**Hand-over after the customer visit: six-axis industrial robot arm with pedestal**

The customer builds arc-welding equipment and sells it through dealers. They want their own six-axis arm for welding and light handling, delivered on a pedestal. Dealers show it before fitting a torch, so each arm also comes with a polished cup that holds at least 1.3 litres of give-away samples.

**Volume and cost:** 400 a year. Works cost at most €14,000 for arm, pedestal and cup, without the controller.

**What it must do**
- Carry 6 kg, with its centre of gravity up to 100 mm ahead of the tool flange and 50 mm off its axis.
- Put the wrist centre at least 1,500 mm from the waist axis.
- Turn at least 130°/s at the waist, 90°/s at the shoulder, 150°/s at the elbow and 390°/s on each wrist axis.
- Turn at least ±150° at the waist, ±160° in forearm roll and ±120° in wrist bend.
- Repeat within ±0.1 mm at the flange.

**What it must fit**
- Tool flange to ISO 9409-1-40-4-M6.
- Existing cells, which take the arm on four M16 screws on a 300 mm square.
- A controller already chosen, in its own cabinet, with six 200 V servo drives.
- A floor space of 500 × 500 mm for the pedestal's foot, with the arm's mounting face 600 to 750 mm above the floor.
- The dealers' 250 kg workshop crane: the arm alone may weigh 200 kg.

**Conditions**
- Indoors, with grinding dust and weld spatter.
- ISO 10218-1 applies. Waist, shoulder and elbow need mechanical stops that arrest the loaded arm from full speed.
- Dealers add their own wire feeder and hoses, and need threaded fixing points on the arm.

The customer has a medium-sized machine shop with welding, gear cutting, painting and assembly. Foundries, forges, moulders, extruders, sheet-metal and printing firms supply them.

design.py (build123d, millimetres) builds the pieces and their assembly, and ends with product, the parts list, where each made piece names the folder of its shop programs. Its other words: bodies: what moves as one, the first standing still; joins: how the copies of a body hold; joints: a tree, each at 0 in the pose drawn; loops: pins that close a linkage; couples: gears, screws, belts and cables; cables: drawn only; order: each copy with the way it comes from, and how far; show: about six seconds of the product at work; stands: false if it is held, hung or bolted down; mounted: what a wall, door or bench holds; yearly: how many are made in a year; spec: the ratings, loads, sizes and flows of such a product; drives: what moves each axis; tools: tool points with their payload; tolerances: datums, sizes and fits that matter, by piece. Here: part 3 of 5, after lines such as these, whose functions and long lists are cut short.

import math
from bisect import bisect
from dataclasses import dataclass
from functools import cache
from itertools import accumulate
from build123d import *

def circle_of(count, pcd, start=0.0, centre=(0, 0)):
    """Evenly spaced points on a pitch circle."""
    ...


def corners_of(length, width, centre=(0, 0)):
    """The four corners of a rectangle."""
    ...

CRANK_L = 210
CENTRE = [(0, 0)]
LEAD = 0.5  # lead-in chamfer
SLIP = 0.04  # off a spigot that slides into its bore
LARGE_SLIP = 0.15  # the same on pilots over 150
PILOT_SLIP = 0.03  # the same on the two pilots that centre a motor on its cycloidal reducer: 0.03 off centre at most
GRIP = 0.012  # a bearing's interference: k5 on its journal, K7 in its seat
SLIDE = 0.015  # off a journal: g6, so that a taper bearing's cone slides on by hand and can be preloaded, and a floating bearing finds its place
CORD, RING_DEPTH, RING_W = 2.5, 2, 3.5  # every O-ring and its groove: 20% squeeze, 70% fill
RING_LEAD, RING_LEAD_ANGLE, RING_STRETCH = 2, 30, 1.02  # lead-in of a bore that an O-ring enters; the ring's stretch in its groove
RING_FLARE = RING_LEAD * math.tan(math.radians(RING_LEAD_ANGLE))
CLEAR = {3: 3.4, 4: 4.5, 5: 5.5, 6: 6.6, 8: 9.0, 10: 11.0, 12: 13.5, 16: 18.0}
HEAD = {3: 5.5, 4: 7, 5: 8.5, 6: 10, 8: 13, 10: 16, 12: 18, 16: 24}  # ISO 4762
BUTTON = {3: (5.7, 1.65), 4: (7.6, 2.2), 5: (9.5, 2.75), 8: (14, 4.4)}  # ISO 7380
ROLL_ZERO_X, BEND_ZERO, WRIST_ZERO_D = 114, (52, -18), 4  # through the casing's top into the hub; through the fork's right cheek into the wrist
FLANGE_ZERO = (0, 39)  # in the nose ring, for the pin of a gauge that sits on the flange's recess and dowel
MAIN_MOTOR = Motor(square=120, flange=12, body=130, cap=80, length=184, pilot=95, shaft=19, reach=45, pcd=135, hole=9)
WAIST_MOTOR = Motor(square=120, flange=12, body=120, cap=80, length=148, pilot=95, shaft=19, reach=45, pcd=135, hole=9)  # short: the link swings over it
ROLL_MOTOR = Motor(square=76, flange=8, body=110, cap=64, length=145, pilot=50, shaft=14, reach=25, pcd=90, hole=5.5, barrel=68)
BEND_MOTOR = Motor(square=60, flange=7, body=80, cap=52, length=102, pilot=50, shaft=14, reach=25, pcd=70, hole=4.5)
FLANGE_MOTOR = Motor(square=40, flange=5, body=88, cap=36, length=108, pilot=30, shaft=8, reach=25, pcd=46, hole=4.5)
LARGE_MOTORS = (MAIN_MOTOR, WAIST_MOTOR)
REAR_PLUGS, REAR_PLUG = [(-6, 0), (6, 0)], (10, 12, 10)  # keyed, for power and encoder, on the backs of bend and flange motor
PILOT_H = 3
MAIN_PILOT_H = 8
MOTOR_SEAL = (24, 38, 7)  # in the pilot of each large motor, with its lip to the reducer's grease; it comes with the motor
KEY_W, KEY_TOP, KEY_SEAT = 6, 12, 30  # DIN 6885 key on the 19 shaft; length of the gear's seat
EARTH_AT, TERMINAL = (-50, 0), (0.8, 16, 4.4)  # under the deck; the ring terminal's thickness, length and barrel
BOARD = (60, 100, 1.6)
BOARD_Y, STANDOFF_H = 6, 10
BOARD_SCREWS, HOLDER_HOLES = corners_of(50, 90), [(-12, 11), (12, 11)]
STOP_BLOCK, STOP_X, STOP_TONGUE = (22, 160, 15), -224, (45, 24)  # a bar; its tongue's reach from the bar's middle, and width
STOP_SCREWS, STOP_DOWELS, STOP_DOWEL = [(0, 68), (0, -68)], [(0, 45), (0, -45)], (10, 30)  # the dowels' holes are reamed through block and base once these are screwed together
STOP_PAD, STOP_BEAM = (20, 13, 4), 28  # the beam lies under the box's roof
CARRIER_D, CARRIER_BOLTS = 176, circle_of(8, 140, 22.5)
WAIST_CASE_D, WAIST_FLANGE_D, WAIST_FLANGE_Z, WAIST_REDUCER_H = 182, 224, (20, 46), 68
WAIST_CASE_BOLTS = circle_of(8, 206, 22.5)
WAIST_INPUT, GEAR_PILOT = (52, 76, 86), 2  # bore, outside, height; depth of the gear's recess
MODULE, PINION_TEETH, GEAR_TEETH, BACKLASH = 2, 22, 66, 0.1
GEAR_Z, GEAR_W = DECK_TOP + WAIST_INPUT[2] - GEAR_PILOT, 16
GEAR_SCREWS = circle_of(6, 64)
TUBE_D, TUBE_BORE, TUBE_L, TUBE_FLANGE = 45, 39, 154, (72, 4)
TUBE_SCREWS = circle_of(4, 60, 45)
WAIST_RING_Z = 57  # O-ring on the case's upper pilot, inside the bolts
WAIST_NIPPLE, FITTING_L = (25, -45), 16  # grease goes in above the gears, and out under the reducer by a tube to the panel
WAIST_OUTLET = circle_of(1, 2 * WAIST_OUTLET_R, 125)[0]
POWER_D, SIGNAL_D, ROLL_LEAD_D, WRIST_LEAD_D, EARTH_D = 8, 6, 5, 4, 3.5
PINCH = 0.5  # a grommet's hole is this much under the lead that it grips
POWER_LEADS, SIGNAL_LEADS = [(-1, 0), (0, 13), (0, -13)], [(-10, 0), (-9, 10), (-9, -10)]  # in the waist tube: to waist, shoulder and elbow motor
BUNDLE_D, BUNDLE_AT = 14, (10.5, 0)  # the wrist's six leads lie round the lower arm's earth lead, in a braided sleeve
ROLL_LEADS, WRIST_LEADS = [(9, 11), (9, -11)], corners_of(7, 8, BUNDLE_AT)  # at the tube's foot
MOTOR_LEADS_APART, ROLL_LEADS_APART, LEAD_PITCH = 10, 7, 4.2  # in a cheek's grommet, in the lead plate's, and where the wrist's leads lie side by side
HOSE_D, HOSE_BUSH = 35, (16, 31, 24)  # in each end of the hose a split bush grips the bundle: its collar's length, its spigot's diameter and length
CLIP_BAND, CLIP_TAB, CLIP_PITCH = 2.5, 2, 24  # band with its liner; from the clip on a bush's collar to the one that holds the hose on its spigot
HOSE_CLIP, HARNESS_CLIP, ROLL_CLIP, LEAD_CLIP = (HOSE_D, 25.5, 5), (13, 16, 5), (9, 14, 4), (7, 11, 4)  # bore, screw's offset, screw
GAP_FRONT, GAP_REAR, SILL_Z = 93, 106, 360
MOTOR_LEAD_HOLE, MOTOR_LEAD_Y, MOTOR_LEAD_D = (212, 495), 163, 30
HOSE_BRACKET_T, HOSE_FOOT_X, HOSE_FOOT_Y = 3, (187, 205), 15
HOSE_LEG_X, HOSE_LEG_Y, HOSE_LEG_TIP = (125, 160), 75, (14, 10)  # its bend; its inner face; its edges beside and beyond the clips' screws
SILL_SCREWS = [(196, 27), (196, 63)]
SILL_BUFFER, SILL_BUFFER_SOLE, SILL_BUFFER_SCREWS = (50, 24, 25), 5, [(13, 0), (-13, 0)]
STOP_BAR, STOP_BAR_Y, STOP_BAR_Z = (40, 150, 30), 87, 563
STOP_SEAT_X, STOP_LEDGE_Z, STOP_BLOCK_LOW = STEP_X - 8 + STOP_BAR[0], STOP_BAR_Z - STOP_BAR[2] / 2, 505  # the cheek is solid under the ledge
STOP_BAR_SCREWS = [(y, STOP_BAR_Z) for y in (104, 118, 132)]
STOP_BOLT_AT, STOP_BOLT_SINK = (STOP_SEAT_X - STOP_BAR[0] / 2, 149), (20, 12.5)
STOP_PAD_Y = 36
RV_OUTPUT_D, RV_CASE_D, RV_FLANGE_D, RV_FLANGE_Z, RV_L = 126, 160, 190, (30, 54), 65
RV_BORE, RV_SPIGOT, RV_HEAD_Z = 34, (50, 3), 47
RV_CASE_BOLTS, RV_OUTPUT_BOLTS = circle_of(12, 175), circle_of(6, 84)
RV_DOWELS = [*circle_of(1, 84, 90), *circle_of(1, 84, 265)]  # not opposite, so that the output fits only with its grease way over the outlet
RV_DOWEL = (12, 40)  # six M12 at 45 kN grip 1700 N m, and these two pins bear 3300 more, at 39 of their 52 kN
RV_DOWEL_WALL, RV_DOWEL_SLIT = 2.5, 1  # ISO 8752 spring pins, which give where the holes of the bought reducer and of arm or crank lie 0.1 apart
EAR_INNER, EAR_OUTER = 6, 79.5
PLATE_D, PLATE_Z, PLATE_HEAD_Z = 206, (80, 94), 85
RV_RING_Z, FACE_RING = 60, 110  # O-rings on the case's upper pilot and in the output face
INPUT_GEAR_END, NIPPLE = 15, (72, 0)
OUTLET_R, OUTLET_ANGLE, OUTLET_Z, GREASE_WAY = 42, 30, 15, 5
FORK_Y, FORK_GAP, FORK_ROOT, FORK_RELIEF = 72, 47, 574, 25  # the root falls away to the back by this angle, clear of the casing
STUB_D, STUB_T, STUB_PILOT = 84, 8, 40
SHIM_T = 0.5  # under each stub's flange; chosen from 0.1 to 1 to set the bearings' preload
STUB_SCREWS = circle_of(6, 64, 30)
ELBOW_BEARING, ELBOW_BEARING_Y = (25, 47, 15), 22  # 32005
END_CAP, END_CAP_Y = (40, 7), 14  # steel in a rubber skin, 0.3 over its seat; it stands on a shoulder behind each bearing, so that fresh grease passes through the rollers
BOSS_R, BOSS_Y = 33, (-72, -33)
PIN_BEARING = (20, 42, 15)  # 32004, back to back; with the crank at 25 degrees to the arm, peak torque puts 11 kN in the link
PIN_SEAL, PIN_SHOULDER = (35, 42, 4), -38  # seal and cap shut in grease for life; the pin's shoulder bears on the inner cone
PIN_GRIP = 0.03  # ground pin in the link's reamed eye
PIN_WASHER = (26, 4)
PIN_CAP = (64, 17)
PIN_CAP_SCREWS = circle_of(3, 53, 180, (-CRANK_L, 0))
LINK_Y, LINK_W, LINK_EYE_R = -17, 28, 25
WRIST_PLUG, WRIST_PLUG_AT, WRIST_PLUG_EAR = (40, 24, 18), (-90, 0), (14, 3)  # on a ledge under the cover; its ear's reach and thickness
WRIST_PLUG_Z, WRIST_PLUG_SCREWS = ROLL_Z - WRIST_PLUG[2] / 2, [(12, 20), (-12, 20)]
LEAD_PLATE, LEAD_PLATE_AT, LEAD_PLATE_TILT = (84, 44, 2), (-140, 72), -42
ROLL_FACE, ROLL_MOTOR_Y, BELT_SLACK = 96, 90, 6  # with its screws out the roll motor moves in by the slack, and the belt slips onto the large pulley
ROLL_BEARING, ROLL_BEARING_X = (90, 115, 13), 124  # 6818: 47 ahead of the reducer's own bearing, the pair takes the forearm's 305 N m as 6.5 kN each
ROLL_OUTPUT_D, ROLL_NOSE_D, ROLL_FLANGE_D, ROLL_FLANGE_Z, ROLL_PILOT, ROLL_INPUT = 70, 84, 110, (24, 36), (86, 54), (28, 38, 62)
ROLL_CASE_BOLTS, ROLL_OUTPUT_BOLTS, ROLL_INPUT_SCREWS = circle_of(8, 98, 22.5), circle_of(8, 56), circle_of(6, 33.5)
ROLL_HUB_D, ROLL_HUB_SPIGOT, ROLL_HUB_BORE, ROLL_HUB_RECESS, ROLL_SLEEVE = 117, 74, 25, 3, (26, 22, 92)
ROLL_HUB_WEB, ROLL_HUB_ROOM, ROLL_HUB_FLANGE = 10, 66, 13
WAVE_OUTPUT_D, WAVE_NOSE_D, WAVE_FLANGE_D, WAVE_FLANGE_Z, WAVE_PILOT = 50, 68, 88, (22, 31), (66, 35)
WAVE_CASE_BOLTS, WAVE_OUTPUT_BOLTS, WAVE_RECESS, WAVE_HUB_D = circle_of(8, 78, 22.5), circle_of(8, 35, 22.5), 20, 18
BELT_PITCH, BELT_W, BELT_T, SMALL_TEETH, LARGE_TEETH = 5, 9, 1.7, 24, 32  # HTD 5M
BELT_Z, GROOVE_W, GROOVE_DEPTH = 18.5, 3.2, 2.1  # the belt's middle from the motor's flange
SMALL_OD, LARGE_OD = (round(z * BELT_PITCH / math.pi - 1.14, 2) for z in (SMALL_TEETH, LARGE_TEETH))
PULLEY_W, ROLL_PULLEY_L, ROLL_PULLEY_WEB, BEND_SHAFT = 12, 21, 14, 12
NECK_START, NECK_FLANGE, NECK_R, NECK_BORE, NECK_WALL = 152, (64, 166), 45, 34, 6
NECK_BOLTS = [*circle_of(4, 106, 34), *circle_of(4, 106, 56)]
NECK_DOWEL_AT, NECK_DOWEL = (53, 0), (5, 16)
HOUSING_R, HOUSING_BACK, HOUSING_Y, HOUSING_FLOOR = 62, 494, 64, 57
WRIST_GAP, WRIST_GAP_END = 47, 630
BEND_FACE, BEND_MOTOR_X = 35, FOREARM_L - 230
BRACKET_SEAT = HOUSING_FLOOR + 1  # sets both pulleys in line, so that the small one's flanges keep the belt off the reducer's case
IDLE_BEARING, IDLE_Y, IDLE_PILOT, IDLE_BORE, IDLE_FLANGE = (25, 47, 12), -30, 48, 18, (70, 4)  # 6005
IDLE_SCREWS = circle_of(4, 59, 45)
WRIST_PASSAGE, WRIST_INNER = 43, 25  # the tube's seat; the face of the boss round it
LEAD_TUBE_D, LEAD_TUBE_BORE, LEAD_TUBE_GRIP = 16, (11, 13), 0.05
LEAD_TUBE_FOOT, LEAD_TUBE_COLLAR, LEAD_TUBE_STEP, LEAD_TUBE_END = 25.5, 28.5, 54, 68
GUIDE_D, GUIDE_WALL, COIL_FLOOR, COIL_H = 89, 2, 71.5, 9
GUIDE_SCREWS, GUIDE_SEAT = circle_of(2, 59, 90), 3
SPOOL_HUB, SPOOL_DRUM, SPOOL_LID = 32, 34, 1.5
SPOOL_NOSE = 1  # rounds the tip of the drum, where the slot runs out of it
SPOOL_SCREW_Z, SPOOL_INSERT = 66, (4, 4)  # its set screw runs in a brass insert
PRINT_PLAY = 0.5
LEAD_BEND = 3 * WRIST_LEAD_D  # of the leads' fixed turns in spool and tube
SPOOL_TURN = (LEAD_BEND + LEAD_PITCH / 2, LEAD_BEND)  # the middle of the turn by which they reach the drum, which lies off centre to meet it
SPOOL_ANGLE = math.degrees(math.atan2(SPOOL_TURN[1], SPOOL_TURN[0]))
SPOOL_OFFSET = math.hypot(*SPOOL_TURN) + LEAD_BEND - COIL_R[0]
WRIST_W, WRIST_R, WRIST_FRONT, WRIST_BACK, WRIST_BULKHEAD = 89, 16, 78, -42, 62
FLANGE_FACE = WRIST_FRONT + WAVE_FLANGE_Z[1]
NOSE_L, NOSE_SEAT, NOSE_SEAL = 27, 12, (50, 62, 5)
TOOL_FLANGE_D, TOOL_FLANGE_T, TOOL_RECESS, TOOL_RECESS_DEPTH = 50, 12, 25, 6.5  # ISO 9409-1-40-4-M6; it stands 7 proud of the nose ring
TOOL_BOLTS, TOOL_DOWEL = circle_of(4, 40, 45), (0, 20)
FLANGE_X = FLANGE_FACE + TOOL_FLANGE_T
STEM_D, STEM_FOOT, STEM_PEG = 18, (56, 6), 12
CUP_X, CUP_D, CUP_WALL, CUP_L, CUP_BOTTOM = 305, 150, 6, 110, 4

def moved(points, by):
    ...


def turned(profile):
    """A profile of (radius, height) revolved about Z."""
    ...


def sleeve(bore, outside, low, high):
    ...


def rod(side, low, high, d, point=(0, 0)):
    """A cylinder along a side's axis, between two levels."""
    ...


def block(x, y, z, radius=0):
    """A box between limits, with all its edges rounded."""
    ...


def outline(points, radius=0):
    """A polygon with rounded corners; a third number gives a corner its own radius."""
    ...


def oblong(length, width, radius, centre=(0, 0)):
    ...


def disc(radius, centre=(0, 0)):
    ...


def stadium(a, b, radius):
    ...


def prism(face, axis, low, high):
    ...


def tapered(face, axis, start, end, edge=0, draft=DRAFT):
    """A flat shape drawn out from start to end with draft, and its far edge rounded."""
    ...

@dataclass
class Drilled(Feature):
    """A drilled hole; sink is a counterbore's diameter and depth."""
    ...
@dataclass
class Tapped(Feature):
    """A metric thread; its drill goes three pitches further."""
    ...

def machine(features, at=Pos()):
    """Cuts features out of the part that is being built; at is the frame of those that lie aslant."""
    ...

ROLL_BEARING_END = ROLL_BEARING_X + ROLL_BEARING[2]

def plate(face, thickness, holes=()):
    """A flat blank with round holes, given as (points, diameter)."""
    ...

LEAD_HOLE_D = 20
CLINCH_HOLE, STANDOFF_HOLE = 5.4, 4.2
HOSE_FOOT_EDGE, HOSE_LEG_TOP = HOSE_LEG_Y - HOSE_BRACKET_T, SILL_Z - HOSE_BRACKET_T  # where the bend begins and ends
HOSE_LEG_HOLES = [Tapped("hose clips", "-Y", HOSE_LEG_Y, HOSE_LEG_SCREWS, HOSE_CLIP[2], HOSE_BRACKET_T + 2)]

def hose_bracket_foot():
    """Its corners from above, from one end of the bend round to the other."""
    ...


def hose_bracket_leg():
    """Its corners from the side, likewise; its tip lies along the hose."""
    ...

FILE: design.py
def make_hose_bracket():
    """Its foot lies on the sill; its leg hangs in the drum, with bush and hose in their clips on its inner face."""
    t, edge = HOSE_BRACKET_T, HOSE_FOOT_EDGE
    with BuildPart() as bracket:
        with BuildSketch(Plane.YZ.offset(HOSE_LEG_X[0])):
            with Locations((edge, HOSE_LEG_TOP)):
                Circle(2 * t)
                Circle(t, mode=Mode.SUBTRACT)
                Rectangle(2 * t, 2 * t, align=Align.MIN, mode=Mode.INTERSECT)
        extrude(amount=HOSE_LEG_X[1] - HOSE_LEG_X[0])
        add([prism(outline(hose_bracket_foot()), "Z", SILL_Z, SILL_Z + t), prism(outline(hose_bracket_leg()), "Y", HOSE_LEG_Y, HOSE_LEG_Y + t)])
        add([rod("Z", SILL_Z - 1, SILL_Z + t + 1, CLEAR[5], p) for p in SILL_SCREWS], mode=Mode.SUBTRACT)
        machine(HOSE_LEG_HOLES)
    return bracket.part


def make_stub_shim():
    return plate(disc(STUB_D / 2), SHIM_T, [(CENTRE, STUB_PILOT + 0.6), (STUB_SCREWS, CLEAR[6])])


def make_battery_board():
    return plate(oblong(*BOARD[:2], 2), BOARD[2], [(BOARD_SCREWS, 3.2), (HOLDER_HOLES, 3.5)])


# ================================================================ stops
STOP_BLOCK_CUTS = [
    Drilled("screw holes", "+Z", STOP_BLOCK[2], STOP_SCREWS, CLEAR[10], STOP_BLOCK[2] + 1),
    Drilled("dowel holes", "+Z", STOP_BLOCK[2], STOP_DOWELS, STOP_DOWEL[0], STOP_BLOCK[2] + 2, reamed=True),
]
STOP_BAR_CUTS = [
    Drilled("screw holes", "-X", -STOP_BAR[0], moved(STOP_BAR_SCREWS, (-STOP_BAR_Y, -STOP_BAR_Z)), CLEAR[6], STOP_BAR[0] + 1),
    Tapped("buffer", "+Z", STOP_BAR[2] / 2, [(-STOP_BAR[0] / 2, STOP_PAD_Y - STOP_BAR_Y)], 8, 16),
    Drilled("bolt hole", "+Z", STOP_BAR[2] / 2, moved([STOP_BOLT_AT], (-STOP_SEAT_X, -STOP_BAR_Y)), CLEAR[12], STOP_BAR[2] + 0.5, sink=STOP_BOLT_SINK),
]


def stop_block_blank():
    (width, length, thickness), (reach, tongue) = STOP_BLOCK, STOP_TONGUE
    side = [(reach, tongue / 2, 0), (width / 2, tongue / 2, 5), (width / 2, length / 2, 4), (-width / 2, length / 2, 4)]
    return plate(outline(side + [(x, -y, r) for x, y, r in side[::-1]]), thickness)


def make_stop_block():
    with BuildPart() as stop:
        add(stop_block_blank())
        machine(STOP_BLOCK_CUTS)
    return stop.part


def make_stop_bar():
    with BuildPart() as bar:
        Box(*STOP_BAR, align=(Align.MAX, Align.CENTER, Align.CENTER))
        machine(STOP_BAR_CUTS)
    return bar.part


# ================================================================ turned pieces: outside and bore as steps of (diameter, from, to), then their holes
@dataclass
class Round:
    outside: list
    bore: list = ()
    holes: list = ()
    grooves: list = ()  # (root diameter, from, to)
    edge: float = LEAD
    rings: bool = False  # an O-ring enters each end of the bore

    def line(self, steps, way):
        """The steps as points of (radius, height), with every outside corner chamfered."""
        points, c = [], self.edge
        for k, (d, low, high) in enumerate(steps):
            r = d / 2
            proud = lambda other: r > 0 and (other is None or way * (d - other[0]) > 2.5 * c)
            points += [(r - way * c, low), (r, low + c)] if proud(steps[k - 1] if k else None) else [(r, low)]
            points += [(r, high - c), (r - way * c, high)] if proud(steps[k + 1] if k + 1 < len(steps) else None) else [(r, high)]
        if self.rings and way < 0:
            (first, low, _), (last, _, high) = steps[0], steps[-1]
            points = [(first / 2 + RING_FLARE, low), (first / 2, low + RING_LEAD), *points[2:-2], (last / 2, high - RING_LEAD), (last / 2 + RING_FLARE, high)]
        return points

    def lines(self):
        return self.line(self.outside, 1), self.line(self.bore or [(0, self.outside[0][1], self.outside[-1][2])], -1)

    def part(self):
        outer, inner = self.lines()
        with BuildPart() as piece:
            add(turned(outer + inner[::-1]))
            for root, low, high in self.grooves:
                add(sleeve(root, root + 20, low, high), mode=Mode.SUBTRACT)
            machine(self.holes)
        return piece.part


PLATE_FOOT, PLATE_TOP = RV_FLANGE_Z[1], PLATE_Z[1]

MOTOR_PLATE = Round(
    outside=[(RV_FLANGE_D + 0.3, PLATE_FOOT, PLATE_Z[0]), (PLATE_D, *PLATE_Z)],
    bore=[(RV_CASE_D + PILOT_SLIP, PLATE_FOOT, RV_L + 3), (MAIN_MOTOR.pilot, RV_L + 3, PLATE_TOP)],
    holes=[Drilled("reducer bolts", "+Z", PLATE_TOP, RV_CASE_BOLTS, CLEAR[8], 41, sink=(14, PLATE_TOP - PLATE_HEAD_Z)),
           Tapped("motor screws", "+Z", PLATE_TOP, circle_of(4, MAIN_MOTOR.pcd, 45), 8, 17),
           Tapped("grease nipple", "+Z", PLATE_TOP, [NIPPLE], 6, 29)], rings=True)
WAIST_TUBE = Round(
    outside=[(TUBE_FLANGE[0], -TUBE_FLANGE[1], 0), (TUBE_D - SLIP, 0, TUBE_L)],
    bore=[(TUBE_BORE, -TUBE_FLANGE[1], TUBE_L)],
    holes=[Drilled("screw holes", "-Z", -TUBE_FLANGE[1], TUBE_SCREWS, CLEAR[4], TUBE_FLANGE[1] + 1)], edge=1)
CENTRE_GEAR = Round(
    outside=[(MODULE * (GEAR_TEETH + 2), 0, GEAR_W)],
    bore=[(WAIST_INPUT[1], 0, GEAR_PILOT), (WAIST_INPUT[0], GEAR_PILOT, GEAR_W)],
    holes=[Drilled("screw holes", "+Z", GEAR_W, GEAR_SCREWS, CLEAR[5], GEAR_W + 1, sink=(9, 5.5))])
PINION_L = KEY_SEAT + 1
WAIST_PINION = Round(outside=[(MODULE * (PINION_TEETH + 2), 0, GEAR_W + 2), (34, GEAR_W + 2, PINION_L)], bore=[(MAIN_MOTOR.shaft, 0, PINION_L)])
STUB_SHOULDER, STUB_END = FORK_Y - ELBOW_BEARING_Y - ELBOW_BEARING[2], FORK_Y - ELBOW_BEARING_Y
ELBOW_STUB = Round(
    outside=[(ELBOW_BEARING[0] - SLIDE, -STUB_END, -STUB_SHOULDER), (31, -STUB_SHOULDER, 1.5 - STUB_SHOULDER), (STUB_PILOT - SLIP, 1.5 - STUB_SHOULDER, 0), (STUB_D, 0, STUB_T)],
    holes=[Drilled("screw holes", "+Z", STUB_T, STUB_SCREWS, CLEAR[6], STUB_T + 1, sink=(11, 3)),
           Tapped("grease nipple", "+Z", STUB_T, CENTRE, 6, 9),
           Drilled("grease way", "+Z", STUB_T, CENTRE, 5, STUB_T + STUB_END + 1)])
PIN_EYE = (LINK_Y - LINK_W / 2, LINK_Y + LINK_W / 2)
SPACER_L = PIN_SHOULDER - BOSS_Y[0] - 2 * PIN_BEARING[2]
PIN_ENDS = (BOSS_Y[0] + 0.3, PIN_EYE[1] - 0.3)
LINK_PIN = Round(
    outside=[(PIN_BEARING[0] - SLIDE, PIN_ENDS[0], PIN_SHOULDER), (PIN_WASHER[0], PIN_SHOULDER, PIN_SHOULDER + 1), (PIN_SEAL[0], PIN_SHOULDER + 1, PIN_EYE[0]),
             (PIN_BEARING[0] + PIN_GRIP, PIN_EYE[0], PIN_ENDS[1])],
    holes=[Tapped("washer screw", side, level, CENTRE, 8, 16) for side, level in zip(("-Z", "+Z"), PIN_ENDS)])
PIN_WASHER_ROUND = Round(outside=[(PIN_WASHER[0], 0, PIN_WASHER[1])], bore=[(CLEAR[8], 0, PIN_WASHER[1])])
PIN_SPACER = Round(  # the pin's screw clamps the cones on it; its length is chosen to set their preload
    outside=[(PIN_WASHER[0], 0, SPACER_L)], bore=[(PIN_BEARING[0] + 0.1, 0, SPACER_L)], edge=0.3)
PIN_CAP_ROUND = Round(
    outside=[(PIN_CAP[0], 0, PIN_CAP[1])],
    bore=[(36, 0, PIN_CAP[1] - 4), (0, PIN_CAP[1] - 4, PIN_CAP[1])],
    holes=[Drilled("screw holes", "+Z", PIN_CAP[1], moved(PIN_CAP_SCREWS, (CRANK_L, 0)), CLEAR[4], PIN_CAP[1] + 1, sink=(8, 5))])
HUB_T, HUB_JOURNAL = NECK_START - ROLL_FACE, (ROLL_BEARING_X - ROLL_FACE, ROLL_BEARING_END - ROLL_FACE)
HUB_BARREL = ROLL_BEARING[0] - 2
ROLL_HUB = Round(
    outside=[(HUB_BARREL, -ROLL_HUB_RECESS, HUB_JOURNAL[0]), (ROLL_BEARING[0] + GRIP, *HUB_JOURNAL), (ROLL_BEARING[0] + 6, HUB_JOURNAL[1], HUB_T - ROLL_HUB_FLANGE),
             (ROLL_HUB_D, HUB_T - ROLL_HUB_FLANGE, HUB_T), (ROLL_HUB_SPIGOT - SLIP, HUB_T, HUB_T + 4)],
    bore=[(ROLL_OUTPUT_D, -ROLL_HUB_RECESS, 0), (ROLL_HUB_BORE, 0, ROLL_HUB_WEB), (ROLL_HUB_ROOM, ROLL_HUB_WEB, HUB_T + 4)],
    holes=[Drilled("reducer bolts", "-Z", 0, ROLL_OUTPUT_BOLTS, CLEAR[5], ROLL_HUB_WEB + 1),
           Tapped("forearm bolts", "+Z", HUB_T, NECK_BOLTS, 5, ROLL_HUB_FLANGE + 2),
           Drilled("dowel hole", "+Z", HUB_T, [NECK_DOWEL_AT], NECK_DOWEL[0], 10, reamed=True),
           Drilled("zeroing hole", "+Y", HUB_BARREL / 2, [(0, ROLL_ZERO_X - ROLL_FACE)], WRIST_ZERO_D, 8, reamed=True)])
SLEEVE_END = ROLL_HUB_WEB - ROLL_SLEEVE[2]
ROLL_SLEEVE_ROUND = Round(
    outside=[(ROLL_SLEEVE[0], SLEEVE_END, 0), (ROLL_HUB_BORE + 0.07, 0, ROLL_HUB_WEB)],
    bore=[(ROLL_SLEEVE[1], SLEEVE_END, ROLL_HUB_WEB)])
ROLL_PULLEY = Round(
    outside=[(LARGE_OD, 0, PULLEY_W), (44, PULLEY_W, ROLL_PULLEY_L)],
    bore=[(ROLL_INPUT[0], 0, ROLL_PULLEY_WEB), (ROLL_INPUT[1] + PILOT_SLIP, ROLL_PULLEY_WEB, ROLL_PULLEY_L)],
    holes=[Drilled("screw holes", "-Z", 0, ROLL_INPUT_SCREWS, CLEAR[3], ROLL_PULLEY_WEB + 1)], edge=0.3)
BEND_PULLEY = Round(
    outside=[(LARGE_OD, 0, PULLEY_W)],
    bore=[(BEND_SHAFT, 0, PULLEY_W)],
    holes=[Tapped("set screw", "+X", LARGE_OD / 2, [(0, PULLEY_W / 2)], 4, 19)], edge=0.3)
IDLE_END = HOUSING_FLOOR + IDLE_Y
IDLE_SLEEVE = Round(  # it slides into the bearing by hand: this is the wrist's floating side, and its inner ring doesn't turn
    outside=[(IDLE_BEARING[0] - SLIDE, -IDLE_END, IDLE_BEARING[2] - IDLE_END), (31, IDLE_BEARING[2] - IDLE_END, WRIST_GAP - HOUSING_FLOOR),
             (IDLE_PILOT - SLIP, WRIST_GAP - HOUSING_FLOOR, 0), (IDLE_FLANGE[0], 0, IDLE_FLANGE[1])],
    bore=[(IDLE_BORE, -IDLE_END, -8), (34, -8, IDLE_FLANGE[1])],
    holes=[Drilled("screw holes", "+Z", IDLE_FLANGE[1], IDLE_SCREWS, CLEAR[4], IDLE_FLANGE[1] + 1),
           Tapped("guide screws", "+Z", IDLE_FLANGE[1], GUIDE_SCREWS, 3, IDLE_FLANGE[1] + 2)])
LEAD_TUBE = Round(
    outside=[(WRIST_PASSAGE + LEAD_TUBE_GRIP, LEAD_TUBE_FOOT, LEAD_TUBE_COLLAR), (IDLE_BEARING[1] - 1, LEAD_TUBE_COLLAR, LEAD_TUBE_COLLAR + 1),
             (LEAD_TUBE_D, LEAD_TUBE_COLLAR + 1, LEAD_TUBE_END)],
    bore=[(20, LEAD_TUBE_FOOT, LEAD_TUBE_FOOT + 2), (LEAD_TUBE_BORE[0], LEAD_TUBE_FOOT + 2, LEAD_TUBE_STEP), (LEAD_TUBE_BORE[1], LEAD_TUBE_STEP, LEAD_TUBE_END)], edge=0.3)
NOSE_STEP = WAVE_FLANGE_Z[0] - 1
NOSE_RING = Round(
    outside=[(WAVE_FLANGE_D + 4, 0, NOSE_L)],
    bore=[(WAVE_NOSE_D + SLIP, 0, NOSE_STEP), (NOSE_SEAL[1], NOSE_STEP, NOSE_L)],
    holes=[Drilled("screw holes", "+Z", NOSE_L, WAVE_CASE_BOLTS, CLEAR[4], NOSE_L + 1, sink=(8, NOSE_L - NOSE_SEAT)),
           Drilled("zeroing hole", "+Z", NOSE_L, [FLANGE_ZERO], WRIST_ZERO_D, 8, reamed=True)])
TOOL_FLANGE = Round(
    outside=[(WAVE_RECESS - SLIP, -3, 0), (TOOL_FLANGE_D, 0, TOOL_FLANGE_T)],
    bore=[(0, -3, TOOL_FLANGE_T - TOOL_RECESS_DEPTH), (TOOL_RECESS, TOOL_FLANGE_T - TOOL_RECESS_DEPTH, TOOL_FLANGE_T)],
    holes=[Tapped("tool bolts", "+Z", TOOL_FLANGE_T, TOOL_BOLTS, 6, TOOL_FLANGE_T + 2),
           Drilled("dowel hole", "+Z", TOOL_FLANGE_T, [TOOL_DOWEL], 6, TOOL_FLANGE_T + 2, reamed=True),
           Drilled("reducer bolts", "+Z", TOOL_FLANGE_T, WAVE_OUTPUT_BOLTS, CLEAR[4], TOOL_FLANGE_T + 1, sink=(7.5, TOOL_RECESS_DEPTH))])
STEM_L = CUP_X - FLANGE_X - CUP_D / 2 + 1
TOOL_STEM = Round(
    outside=[(TOOL_RECESS - SLIP, -3, 0), (STEM_FOOT[0], 0, STEM_FOOT[1]), (STEM_D, STEM_FOOT[1], STEM_L), (STEM_PEG - 0.1, STEM_L, STEM_L + 4)],
    holes=[Drilled("screw holes", "+Z", STEM_FOOT[1], TOOL_BOLTS, CLEAR[6], STEM_FOOT[1] + 1),
           Drilled("dowel hole", "+Z", STEM_FOOT[1], [TOOL_DOWEL], 6.1, STEM_FOOT[1] + 2, reamed=True)])  # the spigot centres the tool, so the dowel has play
CUP_BORE = CUP_D - 2 * CUP_WALL
TOOL_RING = Round(
    outside=[(CUP_D, -CUP_L / 2, CUP_L / 2)],
    bore=[(CUP_BORE + 4, -CUP_L / 2, CUP_BOTTOM - CUP_L / 2), (CUP_BORE, CUP_BOTTOM - CUP_L / 2, CUP_L / 2)],
    holes=[Drilled("stem hole", "-X", -CUP_D / 2, CENTRE, STEM_PEG, CUP_WALL + 2, sink=(STEM_D + 2, 1))])


def tooth_gap(teeth):
    """The room between two involute teeth, centred on X."""
    pitch, pressure = MODULE * teeth / 2, math.radians(20)
    base, root, tip = pitch * math.cos(pressure), pitch - 1.25 * MODULE, pitch + MODULE + 0.5
    involute = lambda angle: math.tan(angle) - angle
    half = lambda r: math.pi / (2 * teeth) + BACKLASH / (2 * pitch) - involute(pressure) + involute(math.acos(min(base / r, 1)))
    start = max(base, root)
    flank = [(r * math.cos(half(r)), r * math.sin(half(r))) for r in (start + (tip - start) * k / 5 for k in range(6))]
    foot = (root * math.cos(half(start)), root * math.sin(half(start)))
    with BuildSketch() as gap:
        with BuildLine():
            Spline(*flank)
            Polyline(flank[-1], (tip + 1, 0))
            Polyline(*([flank[0]] if start > root else []), foot, (root, 0))
            mirror(about=Plane.XZ)
        make_face()
    return gap.sketch.face()


def toothed(blank, gap, teeth, width, first=0.5):
    with BuildPart() as wheel:
        add(blank.part())
        cutter = prism(gap, "Z", -1, width + 1)
        add([Rot(0, 0, 360 * (k + first) / teeth) * cutter for k in range(teeth)], mode=Mode.SUBTRACT)
    return wheel.part


def belt_groove(outside):
    return stadium((outside / 2 - GROOVE_DEPTH + GROOVE_W / 2, 0), (outside / 2 + 4, 0), GROOVE_W / 2)


def make_motor_plate():
    return MOTOR_PLATE.part()


def make_waist_tube():
    return WAIST_TUBE.part()


def make_centre_gear():
    return toothed(CENTRE_GEAR, tooth_gap(GEAR_TEETH), GEAR_TEETH, GEAR_W)


def make_waist_pinion():
    with BuildPart() as pinion:
        add(toothed(WAIST_PINION, tooth_gap(PINION_TEETH), PINION_TEETH, GEAR_W + 2))
        add(block((0, KEY_TOP + 0.3), (-KEY_W / 2, KEY_W / 2), (-1, PINION_L + 1)), mode=Mode.SUBTRACT)
    return pinion.part


def make_elbow_stub():
    return ELBOW_STUB.part()


def make_link_pin():
    return LINK_PIN.part()


def make_pin_washer():
    return PIN_WASHER_ROUND.part()


def make_pin_spacer():
    return PIN_SPACER.part()


def make_pin_cap():
    return PIN_CAP_ROUND.part()


def make_roll_hub():
    return ROLL_HUB.part()


def make_roll_sleeve():
    return ROLL_SLEEVE_ROUND.part()


def make_roll_pulley():
    return toothed(ROLL_PULLEY, belt_groove(LARGE_OD), LARGE_TEETH, PULLEY_W)


BEND_KEY = (4, 7.8)  # DIN 6885 on the 12 shaft


def make_bend_pulley():
    with BuildPart() as pulley:
        add(toothed(BEND_PULLEY, belt_groove(LARGE_OD), LARGE_TEETH, PULLEY_W, first=0))  # the set screw goes in through a groove
        add(block((0, BEND_KEY[1]), (-BEND_KEY[0] / 2, BEND_KEY[0] / 2), (-1, PULLEY_W + 1)), mode=Mode.SUBTRACT)
    return pulley.part


def make_idle_sleeve():
    return IDLE_SLEEVE.part()


def make_lead_tube():
    return LEAD_TUBE.part()


def make_nose_ring():
    return NOSE_RING.part()


def make_tool_flange():
    return TOOL_FLANGE.part()


def make_tool_stem():
    return TOOL_STEM.part()


def make_tool_ring():
    return TOOL_RING.part()


def make_tool_bottom():
    return plate(disc(CUP_BORE / 2 + 1.8), CUP_BOTTOM)


# ================================================================ printed: the clock spring's guide and spool, with Z = 0 at the wrist's middle
GUIDE_FOOT, COIL_TOP, SPOOL_BEND_Z = HOUSING_FLOOR + IDLE_FLANGE[1], COIL_FLOOR + COIL_H, COIL_FLOOR + LEAD_PITCH / 2 - LEAD_BEND


def make_coil_guide():
    """A dish on two feet, with a skirt round the sleeve's flange; the leads come in through a gap in its wall."""
    outer, inner, hole, under = GUIDE_D / 2, GUIDE_D / 2 - GUIDE_WALL, SPOOL_HUB / 2 + PRINT_PLAY, COIL_FLOOR - GUIDE_WALL
    skirt, hem = (IDLE_FLANGE[0] + PRINT_PLAY) / 2, GUIDE_FOOT - 2.5
    with BuildPart() as guide:
        add(turned([(hole, under), (skirt, under), (skirt, hem), (skirt + GUIDE_WALL, hem), (skirt + GUIDE_WALL, under), (outer, under),
                    (outer, COIL_TOP + 1), (inner, COIL_TOP + 1), (inner, COIL_FLOOR), (hole, COIL_FLOOR)]))
        add([rod("Z", GUIDE_FOOT, under, 13, p) for p in GUIDE_SCREWS])
        add([rod("Z", low, COIL_FLOOR, d, p) for p in GUIDE_SCREWS for low, d in ((hem, CLEAR[3]), (GUIDE_FOOT + GUIDE_SEAT, HEAD[3] + 1))], mode=Mode.SUBTRACT)
        add(prism(outline([(0, 0), (0, GUIDE_D), (-0.65 * GUIDE_D, GUIDE_D)]), "Z", COIL_FLOOR, COIL_TOP + 1), mode=Mode.SUBTRACT)
        add(rod("X", hole, outer, CLEAR[4], (0, SPOOL_SCREW_Z)), mode=Mode.SUBTRACT)  # for the spool's set screw and its key
    return guide.part


def make_coil_spool():
    """Hub, drum and lid; the leads lie in a slot that turns them from the tube onto the drum."""
    slot, (reach, _), centre = LEAD_PITCH + PRINT_PLAY, SPOOL_TURN, circle_of(1, 2 * SPOOL_OFFSET, SPOOL_ANGLE)[0]
    with BuildSketch() as groove:
        add(stadium((-LEAD_PITCH / 2, 0), (reach, 0), slot / 2))
        with Locations(SPOOL_TURN):
            SlotArc(Edge.make_circle(LEAD_BEND, start_angle=-90, end_angle=SPOOL_ANGLE), slot)
    with BuildPart() as spool:
        with BuildSketch(Plane.XY.offset(COIL_FLOOR + PRINT_PLAY)) as drum:
            add(disc(SPOOL_DRUM / 2, centre))
            add(groove.sketch, mode=Mode.SUBTRACT)
            fillet(drum.vertices().sort_by_distance((reach + LEAD_BEND, 0, 0))[0], SPOOL_NOSE)
        extrude(amount=COIL_H - PRINT_PLAY, dir=(0, 0, 1))
        add(rod("Z", COIL_TOP, COIL_TOP + SPOOL_LID, GUIDE_D - 2 * (GUIDE_WALL + PRINT_PLAY)))
        add([rod("Z", GUIDE_FOOT + 1, COIL_FLOOR, SPOOL_HUB), prism(disc(SPOOL_HUB / 2 - PRINT_PLAY) & disc(SPOOL_DRUM / 2, centre), "Z", COIL_FLOOR, COIL_TOP)])
        with BuildSketch(Plane.XY.offset(COIL_FLOOR)):
            add(groove.sketch)
        extrude(amount=COIL_H + SPOOL_LID, mode=Mode.SUBTRACT)
        rise = outline([(-slot, LEAD_TUBE_END), (reach, LEAD_TUBE_END), (reach, COIL_FLOOR), (-slot, COIL_FLOOR)]) - disc(LEAD_BEND - slot / 2, (reach, SPOOL_BEND_Z))
        add([prism(rise, "Y", -slot / 2, slot / 2), rod("Z", GUIDE_FOOT, LEAD_TUBE_END, LEAD_TUBE_D + 0.3)], mode=Mode.SUBTRACT)
        add([rod("X", -SPOOL_HUB / 2, end, d, (0, SPOOL_SCREW_Z)) for end, d in ((0, CLEAR[3]), (SPOOL_INSERT[1] - SPOOL_HUB / 2, SPOOL_INSERT[0]))], mode=Mode.SUBTRACT)
    return spool.part


# ================================================================ bought: servo motors, with the flange's face at Z = 0 and the shaft below it
def ring_groove(pilot, level):
    return pilot - 2 * RING_DEPTH, level - RING_W / 2, level + RING_W / 2


def face_groove():
    return sleeve(FACE_RING - 1, FACE_RING + 2 * RING_W - 1, 0, RING_DEPTH)


def pilot_height(m):
    return MAIN_PILOT_H if m in LARGE_MOTORS else PILOT_H


def motor_inside(m):
    """Stator diameter, and where stator and brake begin and end."""
    d = (m.barrel or m.square) * (0.76 if m is FLANGE_MOTOR else 0.8)
    return round(d), (m.flange + 4, round(0.68 * m.body)), (round(0.68 * m.body) + 3, m.body - 6)


def motor_holes(m):
    return circle_of(2 if m is FLANGE_MOTOR else 4, m.pcd, 45)


def plug_levels(m):
    """Where the power plug and the encoder plug sit along the motor."""
    return m.body - m.square / 6, (m.body + m.length) / 2


def make_motor_frame(m):
    d, stator, brake = motor_inside(m)
    half, plug = m.square / 2, m.square / 6
    with BuildPart() as frame:
        add(prism(oblong(m.square, m.square, m.square / 12), "Z", 0, m.flange))
        if m.barrel:
            add(rod("Z", m.flange, m.body, m.barrel))
        else:
            with BuildSketch(Plane.XY.offset(m.flange)):
                RectangleRounded(m.square - 2, m.square - 2, m.square / 12)
                with Locations(*corners_of(m.square, m.square)):
                    notch = 2 * (half - m.pcd / 2 * math.sqrt(0.5) + m.hole * 0.85)
                    RectangleRounded(notch, notch, m.hole * 0.8, mode=Mode.SUBTRACT)
            extrude(amount=m.body - m.flange)
        if m in LARGE_MOTORS:
            flutes = [block((half - 3, half), (y - 2, y + 2), (m.flange + 6, stator[1])) for y in range(-30, 31, 10)]
            add([Rot(0, 0, a) * flute for flute in flutes for a in (0, 90, 180, 270)], mode=Mode.SUBTRACT)
            add(Round([(m.pilot - PILOT_SLIP, -MAIN_PILOT_H, 0)], grooves=[ring_groove(m.pilot, -MAIN_PILOT_H / 2)]).part())
            add(rod("Z", -MAIN_PILOT_H, MOTOR_SEAL[2] - MAIN_PILOT_H, MOTOR_SEAL[1]), mode=Mode.SUBTRACT)
        else:
            add(Round([(m.pilot - SLIP, -PILOT_H, 0)]).part())
        add(rod("Z", m.body, m.length, m.cap))
        fillet(frame.faces().sort_by(Axis.Z)[-1].edges(), m.cap / 14)
        if m in (BEND_MOTOR, FLANGE_MOTOR):
            add([prism(oblong(*REAR_PLUG[:2], 1.5, p), "Z", m.length, m.length + REAR_PLUG[2]) for p in REAR_PLUGS])
        else:
            high = min(0.8 * plug, (m.length - m.body) / 2 - 6)
            for level, side in zip(plug_levels(m), ((m.barrel or m.square) / 2, m.cap / 2)):
                add(block((-plug, plug), (-side - 0.8 * plug, 6 - side), (level - high, level + high), 2))
        add([rod("Z", stator[0] - 1, brake[1], d), rod("Z", m.body + 2, m.length - 3, m.cap - 8), rod("Z", -12, m.body + 3, m.shaft + 5.2)], mode=Mode.SUBTRACT)
        add([rod("Z", -1, m.flange + 0.1, m.hole, p) for p in motor_holes(m)], mode=Mode.SUBTRACT)
    return frame.part


def make_motor_stator(m):
    d, stator, _ = motor_inside(m)
    return sleeve(0.56 * d, d, *stator)


def make_motor_brake(m):
    d, _, brake = motor_inside(m)
    return sleeve(m.shaft + 6, d, *brake)


def make_motor_encoder(m):
    return turned([(m.shaft / 2 + 3, m.body + 2), (m.cap / 2 - 4, m.body + 2), (m.cap / 2 - 4, m.length - 6), (0, m.length - 6), (0, m.body + 11), (m.shaft / 2 + 3, m.body + 11)])


END_THREAD = {MAIN_MOTOR: (6, 16), WAIST_MOTOR: (6, 16), FLANGE_MOTOR: (3, 9)}  # in the shaft's tip: size, depth
SHAFT_FLAT = 1  # for a pulley's set screw


def make_motor_rotor(m):
    d, stator, _ = motor_inside(m)
    r, journal = m.shaft / 2, m.shaft / 2 + 2.5
    shoulder = KEY_SEAT - m.reach if m in LARGE_MOTORS else -pilot_height(m) - 3
    with BuildPart() as rotor:
        add(turned([(0, -m.reach), (r - LEAD, -m.reach), (r, LEAD - m.reach), (r, shoulder), (journal, shoulder), (journal, stator[0]), (0.28 * d - 0.5, stator[0]),
                    (0.28 * d - 0.5, stator[1]), (journal, stator[1]), (journal, m.body + 9), (0, m.body + 9)]))
        if m in LARGE_MOTORS:
            add(block((r - 2, KEY_TOP), (-KEY_W / 2, KEY_W / 2), (2 - m.reach, shoulder - 2)))
        else:
            add(block((r - SHAFT_FLAT * (0.5 if m is FLANGE_MOTOR else 1), r + 1), (-r, r), (-m.reach, shoulder)), mode=Mode.SUBTRACT)
        if m in END_THREAD:
            add(rod("Z", -m.reach, END_THREAD[m][1] - m.reach, END_THREAD[m][0]), mode=Mode.SUBTRACT)
    return rotor.part


# ================================================================ bought: reducers, with the output face at Z = 0 and the input above it
def pierced(solid, *holes):
    """A bought part with its holes, each given as (points, diameter, from, to)."""
    with BuildPart() as part:
        add(solid)
        for points, d, low, high in holes:
            add([rod("Z", low, high, d, p) for p in points], mode=Mode.SUBTRACT)
    return part.part


def make_waist_case():
    low, high = WAIST_FLANGE_Z
    ring = Round([(WAIST_CASE_D - LARGE_SLIP, 6, low), (WAIST_FLANGE_D, low, high), (WAIST_CASE_D - LARGE_SLIP, high, WAIST_REDUCER_H)],
                 [(160.2, 6, WAIST_REDUCER_H - 8), (150.2, WAIST_REDUCER_H - 8, WAIST_REDUCER_H)], grooves=[ring_groove(WAIST_CASE_D, WAIST_RING_Z)])
    return pierced(ring.part(), (WAIST_CASE_BOLTS, CLEAR[8], low - 1, high + 1))


def make_waist_carrier():
    with BuildPart() as carrier:
        add(Round([(CARRIER_D - LARGE_SLIP, 0, 5.9), (160, 5.9, WAIST_REDUCER_H - 8.1), (150, WAIST_REDUCER_H - 8.1, WAIST_REDUCER_H)],
                  [(WAIST_INPUT[0], 0, 30), (90.2, 30, 52), (WAIST_INPUT[1] + 0.2, 52, WAIST_REDUCER_H)]).part())
        add(face_groove(), mode=Mode.SUBTRACT)
    return pierced(carrier.part, (CARRIER_BOLTS, 10, 0, 22), ([WAIST_OUTLET], GREASE_WAY, 0, 36))


def make_waist_input():
    bore, outside, height = WAIST_INPUT
    return pierced(Round([(90, 30.1, 51.9), (outside - SLIP, 51.9, height)], [(bore, 30.1, height)]).part(), (GEAR_SCREWS, 5, height - 14, height))


def make_rv_case():
    low, high = RV_FLANGE_Z
    ring = Round([(RV_CASE_D - LARGE_SLIP, EAR_INNER, low), (RV_FLANGE_D, low, high), (RV_CASE_D, high, RV_L)],
                 [(RV_OUTPUT_D + 0.2, EAR_INNER, 14), (140.2, 14, 57), (RV_OUTPUT_D + 0.2, 57, RV_L)], grooves=[ring_groove(RV_CASE_D, RV_RING_Z)])
    return pierced(ring.part(), (RV_CASE_BOLTS, CLEAR[8], low - 1, high + 1))


def make_rv_output():
    with BuildPart() as output:
        add(Round([(RV_OUTPUT_D, 0, 14.1), (140, 14.1, 56.9), (RV_OUTPUT_D, 56.9, RV_L)], [(RV_SPIGOT[0], 0, RV_SPIGOT[1] + 1), (RV_BORE, RV_SPIGOT[1] + 1, RV_L)]).part())
        add(face_groove(), mode=Mode.SUBTRACT)
    return pierced(output.part, (RV_OUTPUT_BOLTS, CLEAR[12], 0, RV_L), (RV_OUTPUT_BOLTS, HEAD[12] + 2, RV_HEAD_Z, RV_L), (RV_DOWELS, RV_DOWEL[0], 0, RV_L),
                   (circle_of(1, 2 * OUTLET_R, OUTLET_ANGLE), GREASE_WAY, 0, 20))


INPUT_GEAR_TOP = PLATE_TOP - MAIN_MOTOR.reach + KEY_SEAT


def make_rv_input():
    """The reducer's input gear, keyed on the motor's shaft."""
    with BuildPart() as gear:
        add(Round([(RV_BORE - 0.4, INPUT_GEAR_END, INPUT_GEAR_TOP)], [(CLEAR[6], INPUT_GEAR_END, INPUT_GEAR_TOP - KEY_SEAT - 1), (MAIN_MOTOR.shaft, INPUT_GEAR_TOP - KEY_SEAT - 1, INPUT_GEAR_TOP)]).part())
        add(block((0, KEY_TOP + 0.3), (-KEY_W / 2, KEY_W / 2), (INPUT_GEAR_TOP - KEY_SEAT, INPUT_GEAR_TOP + 1)), mode=Mode.SUBTRACT)
    return gear.part


def make_roll_case():
    (low, high), (pilot, end) = ROLL_FLANGE_Z, ROLL_PILOT
    ring = Round([(ROLL_NOSE_D, 4, low), (ROLL_FLANGE_D, low, high), (pilot - SLIP, high, end)], [(ROLL_OUTPUT_D + 0.2, 4, 8), (76.2, 8, 18), (64.2, 18, end - 5), (ROLL_INPUT[1] + 0.2, end - 5, end)])
    return pierced(ring.part(), (ROLL_CASE_BOLTS, CLEAR[5], low - 1, high + 1))


def make_roll_output():
    """Flexspline cup and the crossed-roller bearing's inner ring."""
    cup = Round([(ROLL_OUTPUT_D - SLIP, 0, 8.1), (76, 8.1, 17.9), (64, 17.9, ROLL_PILOT[1] - 6)], [(ROLL_INPUT[0], 0, 16), (61, 16, ROLL_PILOT[1] - 6)], edge=0.3)
    return pierced(cup.part(), (ROLL_OUTPUT_BOLTS, 5, 0, 12))


def make_roll_generator():
    bore, outside, end = ROLL_INPUT
    generator = Round([(outside, 16.1, 34), (60.8, 34, ROLL_PILOT[1] - 6), (outside, ROLL_PILOT[1] - 6, end)], [(bore, 16.1, end)], edge=0.3)
    return pierced(generator.part(), (ROLL_INPUT_SCREWS, 3, end - 8, end))


def make_wave_case():
    (low, high), (pilot, end) = WAVE_FLANGE_Z, WAVE_PILOT
    ring = Round([(WAVE_NOSE_D - SLIP, 2, low), (WAVE_FLANGE_D, low, high), (pilot - SLIP, high, end)], [(WAVE_OUTPUT_D + 0.2, 2, 5), (58.2, 5, 13), (51.2, 13, end - 3), (WAVE_HUB_D + 0.2, end - 3, end)], edge=0.3)
    return pierced(ring.part(), (WAVE_CASE_BOLTS, CLEAR[4], low - 1, high + 1))


def make_wave_output():
    cup = Round([(WAVE_OUTPUT_D, 0, 5.1), (58, 5.1, 12.9), (51, 12.9, WAVE_PILOT[1] - 4)], [(WAVE_RECESS, 0, 4), (10, 4, 12), (48, 12, WAVE_PILOT[1] - 4)], edge=0.3)
    return pierced(cup.part(), (WAVE_OUTPUT_BOLTS, 4, 0, 10))


BEND_PULLEY_Z = BRACKET_SEAT + BELT_Z - PULLEY_W / 2 - 0.5 - BEND_FACE
BEND_SHAFT_END = BEND_PULLEY_Z + PULLEY_W - 3


def make_bend_generator():
    with BuildPart() as generator:
        add(Round([(WAVE_HUB_D, 12.1, 21), (47.8, 21, WAVE_PILOT[1] - 4), (WAVE_HUB_D, WAVE_PILOT[1] - 4, BEND_PULLEY_Z + 0.5), (BEND_SHAFT - 0.02, BEND_PULLEY_Z + 0.5, BEND_PULLEY_Z + PULLEY_W)], edge=0.3).part())
        add(block((4, BEND_KEY[1] - 0.3), (-BEND_KEY[0] / 2, BEND_KEY[0] / 2), (BEND_PULLEY_Z + 1, BEND_SHAFT_END)))
    return generator.part


FLANGE_SHAFT_TIP = FLANGE_FACE - WRIST_BULKHEAD - FLANGE_MOTOR.reach


def make_flange_generator():
    top = FLANGE_FACE - WRIST_BULKHEAD - PILOT_H - 3
    r = FLANGE_MOTOR.shaft / 2
    with BuildPart() as generator:
        add(Round([(WAVE_HUB_D, 12.1, 21), (47.8, 21, WAVE_PILOT[1] - 4), (WAVE_HUB_D, WAVE_PILOT[1] - 4, top)],
                  [(6.5, 12.1, FLANGE_SHAFT_TIP - 4), (CLEAR[3], FLANGE_SHAFT_TIP - 4, FLANGE_SHAFT_TIP - 0.5), (2 * r, FLANGE_SHAFT_TIP - 0.5, top)], edge=0.3).part())
        add(block((r - 0.5, r + 1), (-3, 3), (FLANGE_SHAFT_TIP, top - 0.5)))
    return generator.part


# ================================================================ bought: belts, bearings, seals and fittings
SMALL_PULLEY_Z = (PILOT_H + 3, BELT_Z - 5.5, BELT_Z + 5.5)  # hub's end, and both ends of the teeth
SET_SCREW_Z = PILOT_H + 6


def make_small_pulley():
    hub, low, high = SMALL_PULLEY_Z
    with BuildPart() as pulley:
        add(rod("Z", low, high, SMALL_OD))
        cutter = prism(belt_groove(SMALL_OD), "Z", low, high)
        add([Rot(0, 0, 360 * k / SMALL_TEETH) * cutter for k in range(SMALL_TEETH)], mode=Mode.SUBTRACT)
        add([rod("Z", hub, low, 26), rod("Z", low - 1, low, 43), rod("Z", high, high + 1, 43)])
        add([rod("Z", 0, 30, ROLL_MOTOR.shaft), rod("X", 0, 14, 4, (0, SET_SCREW_Z))], mode=Mode.SUBTRACT)
    return pulley.part


def make_belt(span):
    """Lies on the tips of the large pulley at the origin and of the small one at X = span."""
    def loop(extra):
        big, small = LARGE_OD / 2 + extra, SMALL_OD / 2 + extra
        sine = (big - small) / span
        a, b = (big * sine, big * math.sqrt(1 - sine ** 2)), (span + small * sine, small * math.sqrt(1 - sine ** 2))
        with BuildSketch() as sketch:
            with BuildLine():
                ThreePointArc(a, (-big, 0), (a[0], -a[1]))
                Line((a[0], -a[1]), (b[0], -b[1]))
                ThreePointArc((b[0], -b[1]), (span + small, 0), b)
                Line(b, a)
            make_face()
        return sketch.sketch.face()
    with BuildPart() as belt:
        add(prism(loop(BELT_T), "Z", -BELT_W / 2, BELT_W / 2))
        add(prism(loop(0.02), "Z", -BELT_W, BELT_W), mode=Mode.SUBTRACT)
    return belt.part


def make_inner_ring(bore, outside, width):
    return sleeve(bore, round(bore + 0.32 * (outside - bore), 1), 0, width)


def make_outer_ring(bore, outside, width):
    return Round([(outside, 0, width)], [(round(bore + 0.32 * (outside - bore), 1) + 0.1, 0, width)], edge=0.3).part()


def raceway(bore, outside, width, gap=0):
    """Where a taper bearing's rollers meet its cup; their large end is at the top."""
    return [(round(bore + share * (outside - bore), 1) / 2 + gap, z) for share, z in ((0.42, 0), (0.68, width))]


def make_cone(bore, outside, width):
    return turned([(bore / 2, 0), *raceway(bore, outside, width), (bore / 2, width)])


def make_cup(bore, outside, width):
    r = outside / 2
    return turned([*raceway(bore, outside, width, 0.03), (r - 0.3, width), (r, width - 0.3), (r, 0.3), (r - 0.3, 0)])


def make_lip_seal(shaft, outside, width):
    r, big = shaft / 2 - 0.15, outside / 2
    return turned([(r, 0.3 * width), (r + 1.2, 0), (r + 2, 0), (r + 2, width - 1.5), (big - 1.5, width - 1.5), (big - 1.5, 0), (big, 0), (big, width), (r + 0.8, width)])


def make_o_ring(bore):
    return Solid.make_torus((bore + CORD) / 2, CORD / 2)


def make_pilot_ring(pilot):
    """An O-ring as it lies, stretched, in the groove of a pilot."""
    return Solid.make_torus((pilot - RING_DEPTH) / 2, CORD / 2)


def hexagon(across, low, high):
    return prism(outline(circle_of(6, across / math.cos(math.pi / 6))), "Z", low, high)

@cache
def make_screw(standard, m, length):
    """ISO 4762 socket cap, ISO 7380 button head, ISO 4017 hexagon head or ISO 4026 set screw."""
    tip = min(0.12 * m, 0.6)
    shank = [(0, -length), (m / 2 - tip, -length), (m / 2, tip - length), (m / 2, 0)]
    key = {3: 2.5, 4: 3, 5: 4, 6: 5, 8: 6, 10: 8, 12: 10, 16: 14}[m]
    with BuildPart() as screw:
        if standard == "ISO4762":
            add(turned(shank + [(HEAD[m] / 2, 0), (HEAD[m] / 2, 0.9 * m), (HEAD[m] / 2 - 0.08 * m, m), (0, m)]))
            add(hexagon(key, 0.45 * m, m), mode=Mode.SUBTRACT)
        elif standard == "ISO7380":
            d, h = BUTTON[m]
            add(turned(shank + [(d / 2, 0), (d / 2, 0.15 * h), (0.45 * d, 0.4 * h), (0.2 * d, h), (0, h)]))
            add(hexagon(0.6 * m, 0.3 * h, h), mode=Mode.SUBTRACT)
        elif standard == "ISO4017":
            add([turned(shank + [(0, 0)]), hexagon(1.5 * m, 0, 0.625 * m)])
        else:
            add(turned(shank + [(0, 0)]))
            add(hexagon(m / 2, -0.4 * length, 0), mode=Mode.SUBTRACT)
    return screw.part


def make_dowel(d, length):
    return Round([(d, 0, length)], edge=d / 10).part()


def make_spring_pin():
    """As it sits in its hole."""
    d, length = RV_DOWEL
    with BuildPart() as pin:
        add(Round([(d, 0, length)], [(d - 2 * RV_DOWEL_WALL, 0, length)], edge=d / 12).part())
        add(block((0, d), (-RV_DOWEL_SLIT / 2, RV_DOWEL_SLIT / 2), (0, length)), mode=Mode.SUBTRACT)
    return pin.part


def make_clinch_nut():
    return Round([(CLINCH_HOLE, -0.9, 0), (7.9, 0, 2)], [(4, -0.9, 2)], edge=0).part()


def make_standoff():
    return sleeve(3, STANDOFF_HOLE, 0, STANDOFF_H)


def make_eyebolt():
    with BuildPart() as eyebolt:
        add(Solid.make_torus(21, 6, Plane((0, 0, 26), z_dir=(0, 1, 0))))
        split(bisect_by=Plane.XY.offset(2))
        add(turned([(0, -20), (5.4, -20), (6, -19.4), (6, 0), (15, 0), (15, 3), (9, 10), (0, 10)]))
    return eyebolt.part


def make_buffer(d, height):
    r = d / 2
    return turned([(0, -12), (3.5, -12), (4, -11.5), (4, 0), (r, 0), (r, 4), (r - 2, height - 2), (r - 4, height), (0, height)])


def make_sill_buffer():
    length, width, height = SILL_BUFFER
    pad = tapered(oblong(length, width, 4), "Z", 0, height, edge=2, draft=2)
    return pierced(pad, (SILL_BUFFER_SCREWS, CLEAR[6], 0, height), (SILL_BUFFER_SCREWS, HEAD[6] + 1, SILL_BUFFER_SOLE, height))


def make_stop_pad():
    return plate(oblong(*STOP_PAD[:2], 1), STOP_PAD[2])


def make_clip(bore, offset, m):
    """A rubber-lined clip, with its screw at the origin."""
    r = bore / 2 + CLIP_BAND
    with BuildPart() as clip:
        add([rod("Y", -6, 6, 2 * r, (-offset, r)), block((-offset, 6), (-6, 6), (0, CLIP_TAB))])
        add([rod("Y", -7, 7, bore, (-offset, r)), rod("Z", 0, CLIP_TAB, CLEAR[m])], mode=Mode.SUBTRACT)
    return clip.part


def make_tube_bush():
    """Lines the top of the waist tube; its mouth is rounded."""
    r = TUBE_BORE / 2
    with BuildPart() as bush:
        with BuildSketch(Plane.XZ):
            add(outline([(r - 2, -10), (r - 0.5, -10), (r + 0.05, -9), (r + 0.05, 0), (r + 4, 0), (r + 4, 5, 1), (r - 2, 5, 4)]))
        revolve(axis=Axis.Z)
    return bush.part


def make_tube_fitting():
    with BuildPart() as fitting:
        add([rod("Z", -6, 0, 6), hexagon(10, 0, 6), rod("Z", 6, FITTING_L, 9.6)])
    return pierced(fitting.part, (CENTRE, 3.5, -6, FITTING_L))


def make_wrist_plug():
    """Socket and latched plug as one, with the ear that they are screwed down by."""
    (length, width, height), (reach, ear) = WRIST_PLUG, WRIST_PLUG_EAR
    with BuildPart() as plug:
        add([prism(oblong(length, width, 2), "Z", 0, height), prism(oblong(length - 6, 2 * reach, 2, (0, width / 2)), "Z", 0, ear)])
    return pierced(plug.part, (WRIST_PLUG_SCREWS, CLEAR[4], 0, ear))


def make_grease_nipple():
    with BuildPart() as nipple:
        add([rod("Z", -5, 0, 6), hexagon(7, 0, 3), turned([(0, 3), (2.2, 3), (2.2, 5), (3.2, 6.5), (2, 9), (0, 9)])])
    return nipple.part


def make_relief_valve():
    with BuildPart() as valve:
        add([rod("Z", -5, 0, 6), hexagon(7, 0, 4), rod("Z", 4, 7, 6.5)])
    return pierced(valve.part, (CENTRE, 3, -5, 3))


def make_grommet(hole, wall):
    """A push-in grommet; its flange lies on Z = 0."""
    return Round([(hole + 0.4, -wall - 2, 0), (hole + 6, 0, 2.5)], [(hole - 4, -wall - 2, 2.5)], edge=0.4).part()


def make_blind_grommet(hole, wall):
    """A push-in plug; its flange lies on Z = 0."""
    return Round([(hole + 0.4, -wall - 2, 0), (hole + 6, 0, 2.5)], [(hole - 4, -wall - 2, 0), (0, 0, 2.5)], edge=0.4).part()


def make_gripping_grommet(hole, wall, *leads, flange=3, tight=0.4):
    """A split grommet with a tight hole for each lead, given as (points, diameter); its flange lies on Z = 0."""
    blank = Round([(hole + tight, -wall - 2, 0), (hole + 2 * flange, 0, 2.5)], edge=0.4).part()
    return pierced(blank, *((points, d - PINCH, -wall - 2, 2.5) for points, d in leads))


def pair(apart):
    return [(apart / 2, 0), (-apart / 2, 0)]


def make_cable_insert():
    """Grips the thirteen leads at the foot of the waist tube, so that they twist between here and their next clamps, 480 or more further on."""
    return make_gripping_grommet(TUBE_BORE, 10, (POWER_LEADS, POWER_D), (SIGNAL_LEADS, SIGNAL_D), (ROLL_LEADS, ROLL_LEAD_D), (WRIST_LEADS, WRIST_LEAD_D), ([BUNDLE_AT], EARTH_D))


def make_cheek_grommet():
    power, signal = pair(MOTOR_LEADS_APART)
    return make_gripping_grommet(MOTOR_LEAD_D, 6, ([power], POWER_D), ([signal], SIGNAL_D))


def make_lead_grommet():
    return make_gripping_grommet(LEAD_HOLE_D, LEAD_PLATE[2], (pair(ROLL_LEADS_APART), ROLL_LEAD_D))


def make_sleeve_grommet():
    """It is small, so the two leads swell it by another 0.3 in the lead tube."""
    return make_gripping_grommet(LEAD_TUBE_BORE[0], 8, (pair(LEAD_PITCH), WRIST_LEAD_D), flange=0.9, tight=LEAD_TUBE_GRIP)


def make_hose_bush():
    """The middle of its collar lies at Z = 0."""
    collar, spigot, length = HOSE_BUSH
    return Round([(HOSE_D + 0.4, -collar / 2, collar / 2), (spigot, collar / 2, collar / 2 + length)], [(HARNESS_CLIP[0], -collar / 2, collar / 2 + length)], edge=1).part()


def make_end_cap():
    d, width = END_CAP
    return Round([(d + 0.3, 0, width)], [(0, 0, 1.5), (d - 4, 1.5, width)], edge=0.4).part()


def make_earth_terminal():
    t, length, barrel = TERMINAL
    with BuildPart() as terminal:
        add([rod("Z", 0, t, 10), block((-length + 5, 0), (-2, 2), (0, t)), rod("X", -length, -length + 6, barrel, (0, barrel / 2 + 0.1))])
    return pierced(terminal.part, (CENTRE, 5.3, -1, 2))


SOCKET_TAIL, RING_NUT_H = 16, 5


def make_socket(d, length, plug=False):
    """A round panel socket with a cable plug or a cap on it; its flange lies on Z = 0."""
    barrel = [(d + 10, 0, 4), (d, 4, 10), (d + 6, 10, 0.45 * length), (d - 4, 0.45 * length, 0.7 * length), (d + 2, 0.7 * length, 0.8 * length), (d - 10, 0.8 * length, length)]
    return Round([(d, -SOCKET_TAIL, 0), *(barrel if plug else [(d + 6, 0, 3), (d + 3, 3, length)])], edge=0.4).part()
